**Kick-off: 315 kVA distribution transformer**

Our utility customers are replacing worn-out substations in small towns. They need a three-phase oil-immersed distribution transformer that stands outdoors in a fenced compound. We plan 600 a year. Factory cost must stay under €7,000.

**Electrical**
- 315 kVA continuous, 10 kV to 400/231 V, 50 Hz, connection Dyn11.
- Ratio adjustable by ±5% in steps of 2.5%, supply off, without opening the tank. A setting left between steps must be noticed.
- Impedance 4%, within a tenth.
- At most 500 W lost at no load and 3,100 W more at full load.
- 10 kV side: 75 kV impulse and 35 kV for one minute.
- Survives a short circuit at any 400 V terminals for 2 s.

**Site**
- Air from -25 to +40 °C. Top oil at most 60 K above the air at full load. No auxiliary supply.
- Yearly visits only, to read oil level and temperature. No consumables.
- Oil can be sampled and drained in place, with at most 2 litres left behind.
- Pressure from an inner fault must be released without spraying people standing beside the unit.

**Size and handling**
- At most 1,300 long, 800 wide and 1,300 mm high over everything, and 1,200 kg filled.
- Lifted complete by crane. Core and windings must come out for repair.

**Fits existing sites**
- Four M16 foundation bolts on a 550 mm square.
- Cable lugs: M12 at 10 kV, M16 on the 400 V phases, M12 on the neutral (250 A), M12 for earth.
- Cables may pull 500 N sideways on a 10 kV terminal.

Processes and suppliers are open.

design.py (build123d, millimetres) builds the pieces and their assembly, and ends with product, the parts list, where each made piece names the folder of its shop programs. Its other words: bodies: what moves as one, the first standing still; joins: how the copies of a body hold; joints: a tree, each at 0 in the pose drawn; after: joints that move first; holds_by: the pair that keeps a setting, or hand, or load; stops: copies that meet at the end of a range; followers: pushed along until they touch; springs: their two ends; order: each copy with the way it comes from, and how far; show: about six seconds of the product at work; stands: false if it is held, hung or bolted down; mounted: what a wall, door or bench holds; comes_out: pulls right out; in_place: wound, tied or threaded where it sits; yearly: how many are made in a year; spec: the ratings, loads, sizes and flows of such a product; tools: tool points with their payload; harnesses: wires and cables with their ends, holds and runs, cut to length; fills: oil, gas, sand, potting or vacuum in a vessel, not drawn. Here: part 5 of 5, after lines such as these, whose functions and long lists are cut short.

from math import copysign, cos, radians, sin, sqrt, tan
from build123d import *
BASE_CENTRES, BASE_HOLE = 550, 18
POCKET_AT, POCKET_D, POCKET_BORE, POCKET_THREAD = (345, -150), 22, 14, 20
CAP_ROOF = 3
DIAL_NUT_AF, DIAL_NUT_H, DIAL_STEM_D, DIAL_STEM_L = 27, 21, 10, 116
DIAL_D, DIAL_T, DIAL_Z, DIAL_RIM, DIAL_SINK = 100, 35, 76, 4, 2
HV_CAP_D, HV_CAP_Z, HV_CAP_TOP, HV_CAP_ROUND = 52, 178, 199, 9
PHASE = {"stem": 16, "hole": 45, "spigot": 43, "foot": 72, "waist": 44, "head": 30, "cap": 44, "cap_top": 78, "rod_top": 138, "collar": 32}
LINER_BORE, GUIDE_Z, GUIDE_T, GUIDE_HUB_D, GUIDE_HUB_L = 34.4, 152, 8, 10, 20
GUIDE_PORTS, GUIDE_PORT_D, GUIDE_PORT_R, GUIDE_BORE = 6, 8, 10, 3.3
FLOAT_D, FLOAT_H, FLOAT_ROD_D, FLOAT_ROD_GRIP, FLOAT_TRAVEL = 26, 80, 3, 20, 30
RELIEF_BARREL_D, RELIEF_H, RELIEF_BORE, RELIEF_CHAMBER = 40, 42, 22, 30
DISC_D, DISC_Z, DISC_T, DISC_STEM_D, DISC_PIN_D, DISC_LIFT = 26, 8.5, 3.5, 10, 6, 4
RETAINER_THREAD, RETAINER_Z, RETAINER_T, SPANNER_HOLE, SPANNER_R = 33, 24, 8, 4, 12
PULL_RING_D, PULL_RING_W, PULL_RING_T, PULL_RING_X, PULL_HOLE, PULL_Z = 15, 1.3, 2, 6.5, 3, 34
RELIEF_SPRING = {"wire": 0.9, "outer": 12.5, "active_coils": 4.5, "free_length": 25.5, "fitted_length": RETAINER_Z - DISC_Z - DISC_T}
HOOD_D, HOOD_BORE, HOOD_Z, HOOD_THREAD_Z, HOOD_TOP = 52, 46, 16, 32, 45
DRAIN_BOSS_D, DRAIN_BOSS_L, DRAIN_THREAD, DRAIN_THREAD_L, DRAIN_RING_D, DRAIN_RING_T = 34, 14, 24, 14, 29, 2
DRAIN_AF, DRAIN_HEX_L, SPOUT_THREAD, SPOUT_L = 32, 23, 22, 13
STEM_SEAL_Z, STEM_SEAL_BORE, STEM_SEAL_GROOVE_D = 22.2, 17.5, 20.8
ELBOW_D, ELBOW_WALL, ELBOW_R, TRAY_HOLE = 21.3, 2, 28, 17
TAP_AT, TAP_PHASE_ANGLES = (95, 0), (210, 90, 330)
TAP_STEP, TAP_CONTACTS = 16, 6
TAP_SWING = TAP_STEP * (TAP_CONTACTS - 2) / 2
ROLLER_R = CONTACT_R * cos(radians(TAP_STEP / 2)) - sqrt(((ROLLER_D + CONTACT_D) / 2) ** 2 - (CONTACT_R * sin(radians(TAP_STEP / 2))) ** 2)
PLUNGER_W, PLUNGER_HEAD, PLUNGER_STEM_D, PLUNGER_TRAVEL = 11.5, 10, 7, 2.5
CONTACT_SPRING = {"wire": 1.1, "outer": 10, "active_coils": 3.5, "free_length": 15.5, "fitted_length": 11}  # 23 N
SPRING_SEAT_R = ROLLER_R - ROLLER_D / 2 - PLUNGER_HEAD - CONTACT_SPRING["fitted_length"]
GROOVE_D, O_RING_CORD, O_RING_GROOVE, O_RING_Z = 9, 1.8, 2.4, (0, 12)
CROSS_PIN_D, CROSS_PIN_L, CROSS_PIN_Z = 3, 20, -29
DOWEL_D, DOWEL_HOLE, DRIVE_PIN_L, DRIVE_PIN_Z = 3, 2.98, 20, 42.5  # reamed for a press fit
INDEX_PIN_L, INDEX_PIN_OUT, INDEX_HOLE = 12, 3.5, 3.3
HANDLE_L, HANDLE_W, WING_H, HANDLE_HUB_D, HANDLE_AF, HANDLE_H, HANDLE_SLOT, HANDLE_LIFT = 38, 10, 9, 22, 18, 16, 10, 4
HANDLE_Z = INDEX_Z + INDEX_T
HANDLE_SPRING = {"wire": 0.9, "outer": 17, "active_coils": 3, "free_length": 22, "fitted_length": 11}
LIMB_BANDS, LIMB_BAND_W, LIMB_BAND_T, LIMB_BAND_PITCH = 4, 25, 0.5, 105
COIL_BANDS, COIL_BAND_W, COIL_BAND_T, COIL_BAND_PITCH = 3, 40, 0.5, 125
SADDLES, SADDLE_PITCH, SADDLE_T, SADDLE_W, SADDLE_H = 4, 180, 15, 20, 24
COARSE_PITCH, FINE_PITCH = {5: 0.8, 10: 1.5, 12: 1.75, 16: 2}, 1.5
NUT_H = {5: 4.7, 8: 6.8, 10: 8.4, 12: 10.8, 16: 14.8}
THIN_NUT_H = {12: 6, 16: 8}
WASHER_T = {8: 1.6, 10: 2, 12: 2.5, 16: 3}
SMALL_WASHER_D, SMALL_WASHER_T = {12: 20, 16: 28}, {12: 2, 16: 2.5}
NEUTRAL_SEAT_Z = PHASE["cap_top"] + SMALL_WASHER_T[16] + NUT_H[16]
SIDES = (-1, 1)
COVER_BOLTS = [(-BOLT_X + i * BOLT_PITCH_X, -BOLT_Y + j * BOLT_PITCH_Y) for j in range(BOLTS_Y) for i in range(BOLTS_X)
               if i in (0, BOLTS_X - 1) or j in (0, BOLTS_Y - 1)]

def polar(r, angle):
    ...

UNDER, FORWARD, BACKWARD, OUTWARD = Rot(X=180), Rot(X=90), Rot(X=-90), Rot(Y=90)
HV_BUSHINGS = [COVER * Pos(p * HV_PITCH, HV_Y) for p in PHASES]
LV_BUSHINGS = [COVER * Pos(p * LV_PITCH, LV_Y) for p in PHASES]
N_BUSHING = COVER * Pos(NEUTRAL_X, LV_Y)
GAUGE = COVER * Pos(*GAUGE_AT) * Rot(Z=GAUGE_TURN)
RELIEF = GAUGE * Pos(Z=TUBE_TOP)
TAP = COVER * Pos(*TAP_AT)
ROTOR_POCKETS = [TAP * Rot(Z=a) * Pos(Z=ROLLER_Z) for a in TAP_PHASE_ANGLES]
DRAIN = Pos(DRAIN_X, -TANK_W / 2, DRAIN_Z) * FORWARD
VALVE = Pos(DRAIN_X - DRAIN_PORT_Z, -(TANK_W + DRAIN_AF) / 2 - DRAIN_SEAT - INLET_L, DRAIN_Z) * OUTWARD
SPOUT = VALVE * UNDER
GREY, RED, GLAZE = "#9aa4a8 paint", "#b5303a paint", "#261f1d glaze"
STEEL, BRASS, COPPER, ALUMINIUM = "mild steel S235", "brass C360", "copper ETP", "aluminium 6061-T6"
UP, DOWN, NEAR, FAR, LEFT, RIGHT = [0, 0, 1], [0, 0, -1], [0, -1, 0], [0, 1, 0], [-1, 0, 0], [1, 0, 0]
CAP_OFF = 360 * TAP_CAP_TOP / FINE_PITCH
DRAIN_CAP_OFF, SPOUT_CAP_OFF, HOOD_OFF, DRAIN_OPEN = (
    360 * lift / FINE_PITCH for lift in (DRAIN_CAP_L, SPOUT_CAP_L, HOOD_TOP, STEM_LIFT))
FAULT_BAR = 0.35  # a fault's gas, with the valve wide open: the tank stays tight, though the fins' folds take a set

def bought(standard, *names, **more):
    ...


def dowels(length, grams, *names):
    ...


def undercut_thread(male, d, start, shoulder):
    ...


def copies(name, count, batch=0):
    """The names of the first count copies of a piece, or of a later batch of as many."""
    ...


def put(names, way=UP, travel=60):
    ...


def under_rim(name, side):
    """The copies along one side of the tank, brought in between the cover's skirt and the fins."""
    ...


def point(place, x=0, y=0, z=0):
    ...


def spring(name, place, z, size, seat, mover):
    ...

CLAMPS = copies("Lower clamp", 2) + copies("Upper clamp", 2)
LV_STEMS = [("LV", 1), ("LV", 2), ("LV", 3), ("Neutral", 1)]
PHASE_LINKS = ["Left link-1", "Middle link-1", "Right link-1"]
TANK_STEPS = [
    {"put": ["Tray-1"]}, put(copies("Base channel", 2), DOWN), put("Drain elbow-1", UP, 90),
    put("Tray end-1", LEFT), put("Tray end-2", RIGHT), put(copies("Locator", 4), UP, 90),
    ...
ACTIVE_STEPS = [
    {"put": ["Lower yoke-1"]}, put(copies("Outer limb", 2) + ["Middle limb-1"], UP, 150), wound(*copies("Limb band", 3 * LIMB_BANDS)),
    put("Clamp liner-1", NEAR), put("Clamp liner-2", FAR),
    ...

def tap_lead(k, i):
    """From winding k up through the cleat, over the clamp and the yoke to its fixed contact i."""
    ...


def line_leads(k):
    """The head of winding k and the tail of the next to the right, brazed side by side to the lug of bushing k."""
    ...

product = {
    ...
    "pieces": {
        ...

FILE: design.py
        **bought(f"ORING {GROOVE_D}x{O_RING_CORD}", "Spindle O-ring", material="rubber NBR"), **bought(f"DIN6799 {GROOVE_D}", "Spindle clip"),
        **bought(f"ORING {STEM_SEAL_BORE}x{O_RING_CORD}", "Stem O-ring", material="rubber NBR"),
        **bought(f"split key ring {PULL_RING_D}, inside 12.4, wire {PULL_RING_W} x 1, 3.3 kg", "Pull ring", material="stainless steel", finish="stainless steel", grams=0.78),
        **bought(f"slotted spring pin {CROSS_PIN_D} x {CROSS_PIN_L}, ISO 8752, stainless", "Cross pin", material="stainless steel", finish="stainless steel", grams=0.7),
        **dowels(INDEX_PIN_L, 0.67, "Index pin"), **dowels(DRIVE_PIN_L, 1.1, "Drive pin"),
        **bought(f"flat sealing ring DIN 7603 {DRAIN_THREAD} x {DRAIN_RING_D} x {DRAIN_RING_T}, oil-proof fibre FA, for M{DRAIN_THREAD}", "Drain sealing ring",
                 material="aramid fibre sheet", finish="#4d5150 fibre", grams=0.7),
        **bought(f"welding elbow 90 degrees, EN 10253 3D, {ELBOW_D} x {ELBOW_WALL}, radius {ELBOW_R}", "Drain elbow", material=STEEL, finish=GREY, grams=42),
        **bought(f"bimetal dial thermometer, -30 to 120 C, dial {DIAL_D}, stem {DIAL_STEM_D} from below, loose nut M{POCKET_THREAD} x {FINE_PITCH}", "Dial thermometer",
                 material="stainless steel", finish="stainless steel", grams=450,
                 threads=[undercut_thread(False, POCKET_THREAD, 0, DIAL_NUT_H - CAP_ROOF)]),
    },
    "bodies": {
        "frame": ["Tray-1"],
        "rotor": ["Tap rotor-1", "Rotor lid-1", "Tap spindle-1", *copies("Lid screw", 3), "Cross pin-1", "Drive pin-1", *copies("Spindle O-ring", 2),
                  *copies("Spindle clip", 2), *copies("Contact spring", 3), "Handle spring-1"],
        "handle": ["Tap handle-1", *copies("Index pin", 2)],
        **{f"roller {k}": [f"Contact roller-{k}", f"Contact plunger-{k}"] for k in (1, 2, 3)},
        "tap cap": ["Tap cap-1"],
        "float": ["Float-1", "Float rod-1", "Level marker-1"],
        "relief disc": ["Relief disc-1", "Pull ring-1"],
        "relief hood": ["Relief hood-1"],
        "drain stem": ["Drain valve stem-1"],
        "drain cap": ["Drain cap-1"],
        "spout cap": ["Spout cap-1", "Drain cap seal-1"],
    },
    "joins": [
        # Tank: gas-shielded arc welds, oil-tight; the fin walls are seamed inside and out, so that the fins' ends hang on the frame.
        # The rim's butt welds are ground flush under the gasket, and the stop strips are stitched on
        *[["Tray-1", name, "weld"] for name in (*copies("Base channel", 2), *copies("Tray end", 2), *copies("Locator", 4), *copies("Corner post", 4),
                                                *copies("Long fin wall", 2), "Drain boss-1", "Drain elbow-1", "Earth boss-1")],
        *[[f"{a}-{k}", f"{b}-{k}", "weld"] for k in (1, 2) for a, b in (
            ("End fin wall", "Tray end"), ("End fin wall", "End band"), ("Long fin wall", "Long band"), ("Long rim bar", "Long band"),
            ("End rim bar", "End band"), ("Long stop strip", "Long rim bar"), ("End stop strip", "End rim bar"))],
        *[[f"Corner post-{2 * (long - 1) + end}", name, "weld"] for long in (1, 2) for end in (1, 2)
          for name in (f"Long fin wall-{long}", f"Long band-{long}", f"End fin wall-{end}", f"End band-{end}", f"Tray end-{end}")],
        *[[f"Long {name}-{long}", f"End {name}-{end}", "weld"] for long in (1, 2) for end in (1, 2) for name in ("band", "rim bar")],
        *[[f"{side} fin rod-{k + 1}", f"{side} fin wall-{k % 2 + 1}", "weld"] for side in ("Long", "End") for k in range(4)],
        *[[f"Tank hook-{k + 1}", f"Long {name}-{k // 2 + 1}", "weld"] for k in range(4) for name in ("band", "rim bar")],
        *[[f"Tank hook-{k}", f"End band-{end}", "weld"] for k, end in enumerate((2, 1, 1, 2), 1)],
        ["Plate bracket-1", "Long fin wall-1", "weld"],
        # Cover: the insert is welded in with 309L wire, the studs by drawn arc
        *[[name, "Cover-1", "weld"] for name in ("Cover insert-1", "Gauge socket-1", "Thermometer pocket-1", *copies("Lifting lug", 2),
                                                 *copies("Hanger boss", 4), *copies("Cover rib", 2), *copies("Claw stud", 9))],
        *[[f"Cover rib-{k % 2 + 1}", f"Hanger boss-{k + 1}", "weld"] for k in range(4)],
        ["Gauge tube-1", "Gauge foot-1", "weld"],
        *[[pad, clamp, "weld"] for k, clamp in enumerate(CLAMPS) for pad in copies("Tie pad", 2, k)],
        *[[f"Cleat bracket-{k + 1}", f"Upper clamp-{k // 2 + 1}", "weld"] for k in range(4)],
        # The bars are TIG-welded to the foil and dressed flush
        *[[f"{bar}-{k}", f"LV winding-{k}", "weld"] for k in (1, 2, 3) for bar in ("Start bar", "Finish bar")],
        # "solder" is a silver braze by torch; the rods are tinned with their collars on
        *[[name, "Star bar-1", "solder"] for name in (*copies("Start bar", 3), "Neutral link-1")],
        ["Drain inlet-1", "Drain valve body-1", "solder"],
        *[[link, bar, "solder"] for link, bar in zip(PHASE_LINKS, copies("Finish bar", 3))],
        *[[f"{kind} rod collar-{k}", f"{kind} rod-{k}", "solder"] for kind, k in [("HV", 1), ("HV", 2), ("HV", 3), *LV_STEMS]],
        # Coils: resin-patterned paper bonds the layers as they dry
        *[[f"{a}-{k}", f"{b}-{k}", "glue"] for k in (1, 2, 3) for a, b in (
            ("LV winding", "Core tube"), ("Gap board", "LV winding"), ("Barrier tube", "Gap board"), ("HV winding", "Barrier tube"))],
        *[[f"{name}-{k + 1}", f"{winding}-{k % 3 + 1}", "glue"] for name, winding, count in (
            ("End collar", "HV winding", 2), ("Edge strip", "LV winding", 2), ("Coil band", "HV winding", COIL_BANDS)) for k in range(3 * count)],
        *[[f"Press block-{k + 1}", f"Press plate-{k // 4 + 1}", "glue"] for k in range(24)],
        # Packings are glued in place before the frame is drawn tight on them
        *[[f"Limb band-{k + 1}", ("Outer limb-1", "Middle limb-1", "Outer limb-2")[k % 3], "glue"] for k in range(3 * LIMB_BANDS)],
        *[[strip, f"Limb band-{k + 1}", "glue"] for k in range(3 * LIMB_BANDS) for strip in copies("Limb strip", 2, k % 3) + copies("Limb packing", 2, k % 3)],
        *[[packing, f"Press plate-{k + 1}", "glue"] for k in range(3) for packing in copies("Limb packing", 2, k)],
        *[[f"Press plate-{k}", f"End collar-{k}", "glue"] for k in (4, 5, 6)],  # the upper plates follow the coils down
        # Each sleeve is glued by one end, so that it does not buzz; the other end is free
        *[[f"Tie sleeve-{k}", f"Tie pad-{k}", "glue"] for k in (1, 2, 3, 4)],
        *[[tube, clamp, "glue"] for k, clamp in enumerate(CLAMPS[1::2]) for tube in copies("Stud sleeve", 2, k)],
        *[[f"Barrier strip-{k + 1}", f"Phase barrier-{k // 4 + 1}", "glue"] for k in range(8)],

        *[[f"Barrier strip-{k}", band, "glue"] for k in (2, 4, 5, 7) for band in copies("Coil band", 3 * COIL_BANDS)[1::3]],  # to the middle coil
        *[[f"HV rod spacer-{k}", f"HV rod sleeve-{k}", "glue"] for k in (1, 2, 3)],
        *[[saddle, name, "glue"] for saddle in copies("Tube saddle", SADDLES) for name in ("HV cleat-1", "Delta tube-1")],
        *[[liner, clamp, "glue"] for liner, clamp in zip(copies("Clamp liner", 4), CLAMPS)],
        *[[f"{a}-{k}", f"{b}-{k}", "glue"] for k in (1, 2) for a, b in (("Foot pad", "Core foot"), ("Lead rail", "Lead bridge"))],
        ["Float guide-1", "Gauge tube-1", "press"], ["Float-1", "Float rod-1", "glue"], ["Level marker-1", "Float rod-1", "glue"],
        ["Relief seat-1", "Relief valve body-1", "glue"], ["Pull ring-1", "Relief disc-1", "linked"],
        ["Drain cap seal-1", "Spout cap-1", "glue"],
        ["Rotor lid-1", "Tap rotor-1", "glue"],  # epoxy, which leaves no open joint from pocket to pocket
        *[[pin, "Tap spindle-1", "press"] for pin in ("Cross pin-1", "Drive pin-1")], ["Cross pin-1", "Tap rotor-1", "press"],
        *[[pin, "Tap handle-1", "press"] for pin in copies("Index pin", 2)],
    ],
    "joints": [
        {"name": "tap cap", "type": "screw", "on": "frame", "moves": "tap cap", "at": point(TAP), "axis": UP, "pitch": FINE_PITCH,
         "range": [0, CAP_OFF], "comes_out": True},
        {"name": "tap", "type": "hinge", "on": "frame", "moves": "rotor", "at": point(TAP), "axis": UP, "range": [-TAP_SWING, TAP_SWING],
         "after": {"tap cap": CAP_OFF, "handle lift": HANDLE_LIFT}, "holds_by": ["Index pin-1", "Index plate-1"]},
        {"name": "handle lift", "type": "slide", "on": "rotor", "moves": "handle", "at": point(TAP, z=HANDLE_Z), "axis": UP, "range": [0, HANDLE_LIFT],
         "after": {"tap cap": CAP_OFF}},
        *[{"name": f"roller {k + 1}", "type": "slide", "on": "rotor", "moves": f"roller {k + 1}", "at": point(ROTOR_POCKETS[k], ROLLER_R),
           "axis": [*polar(1, a), 0], "range": [-PLUNGER_TRAVEL, 0]} for k, a in enumerate(TAP_PHASE_ANGLES)],
        {"name": "oil level", "type": "slide", "on": "frame", "moves": "float", "at": point(GAUGE, z=GUIDE_Z), "axis": UP, "range": [-FLOAT_TRAVEL, 0], "holds_by": "load"},
        {"name": "relief", "type": "slide", "on": "frame", "moves": "relief disc", "at": point(RELIEF, z=RETAINER_Z), "axis": UP, "range": [0, DISC_LIFT]},
        {"name": "relief hood", "type": "screw", "on": "frame", "moves": "relief hood", "at": point(RELIEF), "axis": UP, "pitch": FINE_PITCH,
         "range": [0, HOOD_OFF], "comes_out": True},
        {"name": "drain cap", "type": "screw", "on": "frame", "moves": "drain cap", "at": point(VALVE), "axis": RIGHT, "pitch": FINE_PITCH,
         "range": [0, DRAIN_CAP_OFF], "comes_out": True},
        {"name": "spout cap", "type": "screw", "on": "frame", "moves": "spout cap", "at": point(SPOUT), "axis": LEFT, "pitch": FINE_PITCH,
         "range": [0, SPOUT_CAP_OFF], "comes_out": True},
        {"name": "drain", "type": "screw", "on": "frame", "moves": "drain stem", "at": point(VALVE), "axis": RIGHT, "pitch": FINE_PITCH, "range": [0, DRAIN_OPEN],
         "after": {"drain cap": DRAIN_CAP_OFF}},
    ],
    "stops": [
        *[{"joint": "tap", "at": s * TAP_SWING, "between": ["Tap handle-1", "Index plate-1"]} for s in SIDES],
        {"joint": "handle lift", "at": 0, "between": ["Tap handle-1", "Index plate-1"]},
        {"joint": "handle lift", "at": HANDLE_LIFT, "between": ["Tap handle-1", "Spindle clip-2"]},
        {"joint": "oil level", "at": 0, "between": ["Float-1", "Float guide-1"]},
        {"joint": "oil level", "at": -FLOAT_TRAVEL, "between": ["Level marker-1", "Float guide-1"]},
        {"joint": "relief", "at": 0, "between": ["Relief disc-1", "Relief seat-1"]},
        {"joint": "relief", "at": DISC_LIFT, "between": ["Relief disc-1", "Relief retainer-1"]},
        {"joint": "drain", "at": 0, "between": ["Drain valve stem-1", "Drain valve body-1"]},
        {"joint": "drain", "at": DRAIN_OPEN, "between": ["Drain valve stem-1", "Drain bonnet-1"]},
    ],
    "followers": [{"joint": f"roller {k + 1}", "between": [f"Contact roller-{k + 1}", *copies("Fixed contact", TAP_CONTACTS, k)], "toward": 1} for k in range(3)],
    "springs": [
        *[spring(f"Contact spring-{k + 1}", at * OUTWARD, SPRING_SEAT_R, CONTACT_SPRING, "rotor", f"roller {k + 1}") for k, at in enumerate(ROTOR_POCKETS)],
        spring("Handle spring-1", TAP, HANDLE_Z + HANDLE_H, HANDLE_SPRING, "handle", "rotor"),
        spring("Relief spring-1", RELIEF, DISC_Z + DISC_T, RELIEF_SPRING, "relief disc", "frame"),
    ],
    "harnesses": [*[tap_lead(k, i) for k in range(3) for i in range(TAP_CONTACTS)], *[line_leads(k) for k in range(3)]],
    "order": [
        # The active part is dried under vacuum and its tie nuts are drawn up again before it is tanked;
        # the hanger nuts are set so that its feet stand on the floor when the cover lies on the stop strips
        *TANK_STEPS, put("Cover gasket-1"), {"group": "active part", "steps": ACTIVE_STEPS}, put("@active part", UP, 780),
        put("Cover earth strap-1", LEFT, 140), put("Cover earth strap-2", RIGHT, 140),
        *[put(copies(name, len(COVER_BOLTS))) for name in ("Cover washer", "Cover bolt")],
        *[under_rim(name, side) for name in ("Rim washer", "Rim lock washer", "Cover nut") for side in (NEAR, FAR, LEFT, RIGHT)],
        {"group": "gauge", "steps": [
            {"put": ["Gauge foot-1"]}, put("Gauge tube-1"),
            {"group": "float", "steps": [{"put": ["Float rod-1"]}, put("Float-1", DOWN), put("Float guide-1", UP, 80), put("Level marker-1")]},
            put("@float", UP, 240), put("Glass seal-1", UP, 130), put("Gauge glass-1", UP, 130), put("Glass seal-2"), put("Glass nut-1")]},
        put("Gauge gasket-1"), put("@gauge"),
        # The tank is filled in a vacuum chamber through the drain valve, and topped up through the open gauge to the float's guide;
        # then the relief valve, built and tested on the bench, shuts it
        {"group": "relief valve", "steps": [
            {"put": ["Relief valve body-1"]}, put("Relief seat-1"), put("Relief disc-1"), put("Relief spring-1"), put("Relief retainer-1"),
            {"put": ["Pull ring-1"], "in_place": "threaded"}, put("Relief hood-1")]},
        put("Filler seal-1"), put("@relief valve"),
        *[put(copies("HV washer", 3, k) + copies("LV washer", 3, k) + [f"Neutral terminal washer-{k}"]) for k in (1, 2)],
        put(copies("HV terminal nut", 3) + copies("LV nut", 3, 1) + ["Neutral terminal nut-1"]),
        put("Tap cap-1", UP, 70), put("Dial thermometer-1", UP, 160), *[put(name, FAR, 160) for name in ("Earth washer-1", "Earth washer-2", "Earth bolt-1")],
        put("Rating plate-1", NEAR), put(copies("Plate rivet", 4), NEAR),
    ],
    "show": [
        {"move": {"tap cap": CAP_OFF, "drain cap": DRAIN_CAP_OFF, "spout cap": SPOUT_CAP_OFF, "relief hood": HOOD_OFF}, "seconds": 1},
        {"move": {"handle lift": HANDLE_LIFT}, "seconds": 0.3},
        {"move": {"tap": TAP_SWING}, "seconds": 0.6},
        {"move": {"tap": -TAP_SWING}, "seconds": 1},
        {"move": {"tap": 0}, "seconds": 0.5},
        {"move": {"handle lift": 0}, "seconds": 0.3},
        {"move": {"relief": DISC_LIFT, "drain": DRAIN_OPEN, "oil level": -FLOAT_TRAVEL}, "seconds": 0.8},
        {"move": {"relief": 0, "drain": 0, "oil level": 0}, "seconds": 0.8},
        {"move": {"tap cap": 0, "drain cap": 0, "spout cap": 0, "relief hood": 0}, "seconds": 1},
    ],
    "fills": [{"in": "Tray-1", "of": "mineral oil", "litres": 172}],  # sealed at 45 C: -29 kPa at -25 C, and the valve lifts at 105 C mean oil
    "stands": False, "mounted": copies("Base channel", 2),  # bolted down by four M16 foundation bolts
    "spec": {
        "grams": 1088000,
        "size": [1160, 700, 1160],
        # Volts and impulse level are those of the HV side, amps and fault current those of the 400 V side
        "volts": 10000, "amps": 455, "hz": 50, "ka": 11.4, "bil_kv": 75, "watts_lost": 3300, "cooling": "ONAN", "ip": 0,  # IP00: the terminals are bare
        "mates": [
            ["HV washer-5", "stud M12", point(HV_BUSHINGS[1], z=HV_CAP_TOP + 2 * SMALL_WASHER_T[12] + NUT_H[12]), UP],
            ["Neutral terminal washer-1", "stud M12", point(N_BUSHING, z=NEUTRAL_SEAT_Z + WASHER_T[12]), UP],
            ["LV washer-5", "stud M16", point(LV_BUSHINGS[1], z=PHASE["cap_top"] + 2 * SMALL_WASHER_T[16] + THIN_NUT_H[16]), UP],
            ["Earth boss-1", "M12"], ["Base channel-1", f"holes {BASE_CENTRES}"],
            # The bushings are for 12 kV, and share tail and hole with those for 24 kV
            ["HV porcelain-2", "bushing 24/250", point(HV_BUSHINGS[1]), DOWN], ["Cover-1", "tank hole 24/250", point(HV_BUSHINGS[1]), UP],
            ["LV porcelain-2", "bushing 1/630", point(LV_BUSHINGS[1]), DOWN], ["Cover insert-1", "tank hole 1/630", point(LV_BUSHINGS[1]), UP],
            ["Neutral porcelain-1", "bushing 1/630", point(N_BUSHING), DOWN], ["Cover insert-1", "tank hole 1/630", point(N_BUSHING), UP],
        ],
        # It is lifted by all four hooks
        "swap": {"pull": UP, "grip": "Tank hook-1", "release": "terminal nuts, earth bolt and base bolts", "live": False, "tools": True},
        "loads": [{"in": "Tray-1", "bar": FAULT_BAR}, {"on": "HV rod-2", "newtons": 500, "way": FAR, "at": point(HV_BUSHINGS[1], z=HV_CAP_TOP + 15)}],
        "flows": [
            {"of": "oil", "bar": 0.1, "in": point(DRAIN, z=-2), "out": point(SPOUT, z=SPOUT_L - 3), "bore": 12,
             **{state: {"drain cap": DRAIN_CAP_OFF, "spout cap": SPOUT_CAP_OFF, "drain": turn} for state, turn in (("open", DRAIN_OPEN), ("shut", 0))}},
            {"of": "air", "bar": FAULT_BAR, "in": point(GAUGE, GUIDE_PORT_R), "out": point(RELIEF, (RELIEF_BARREL_D + HOOD_BORE) / 4, z=HOOD_Z + 1),
             "open": {"relief": DISC_LIFT}, "shut": {"relief": 0}},
        ],
    },
}
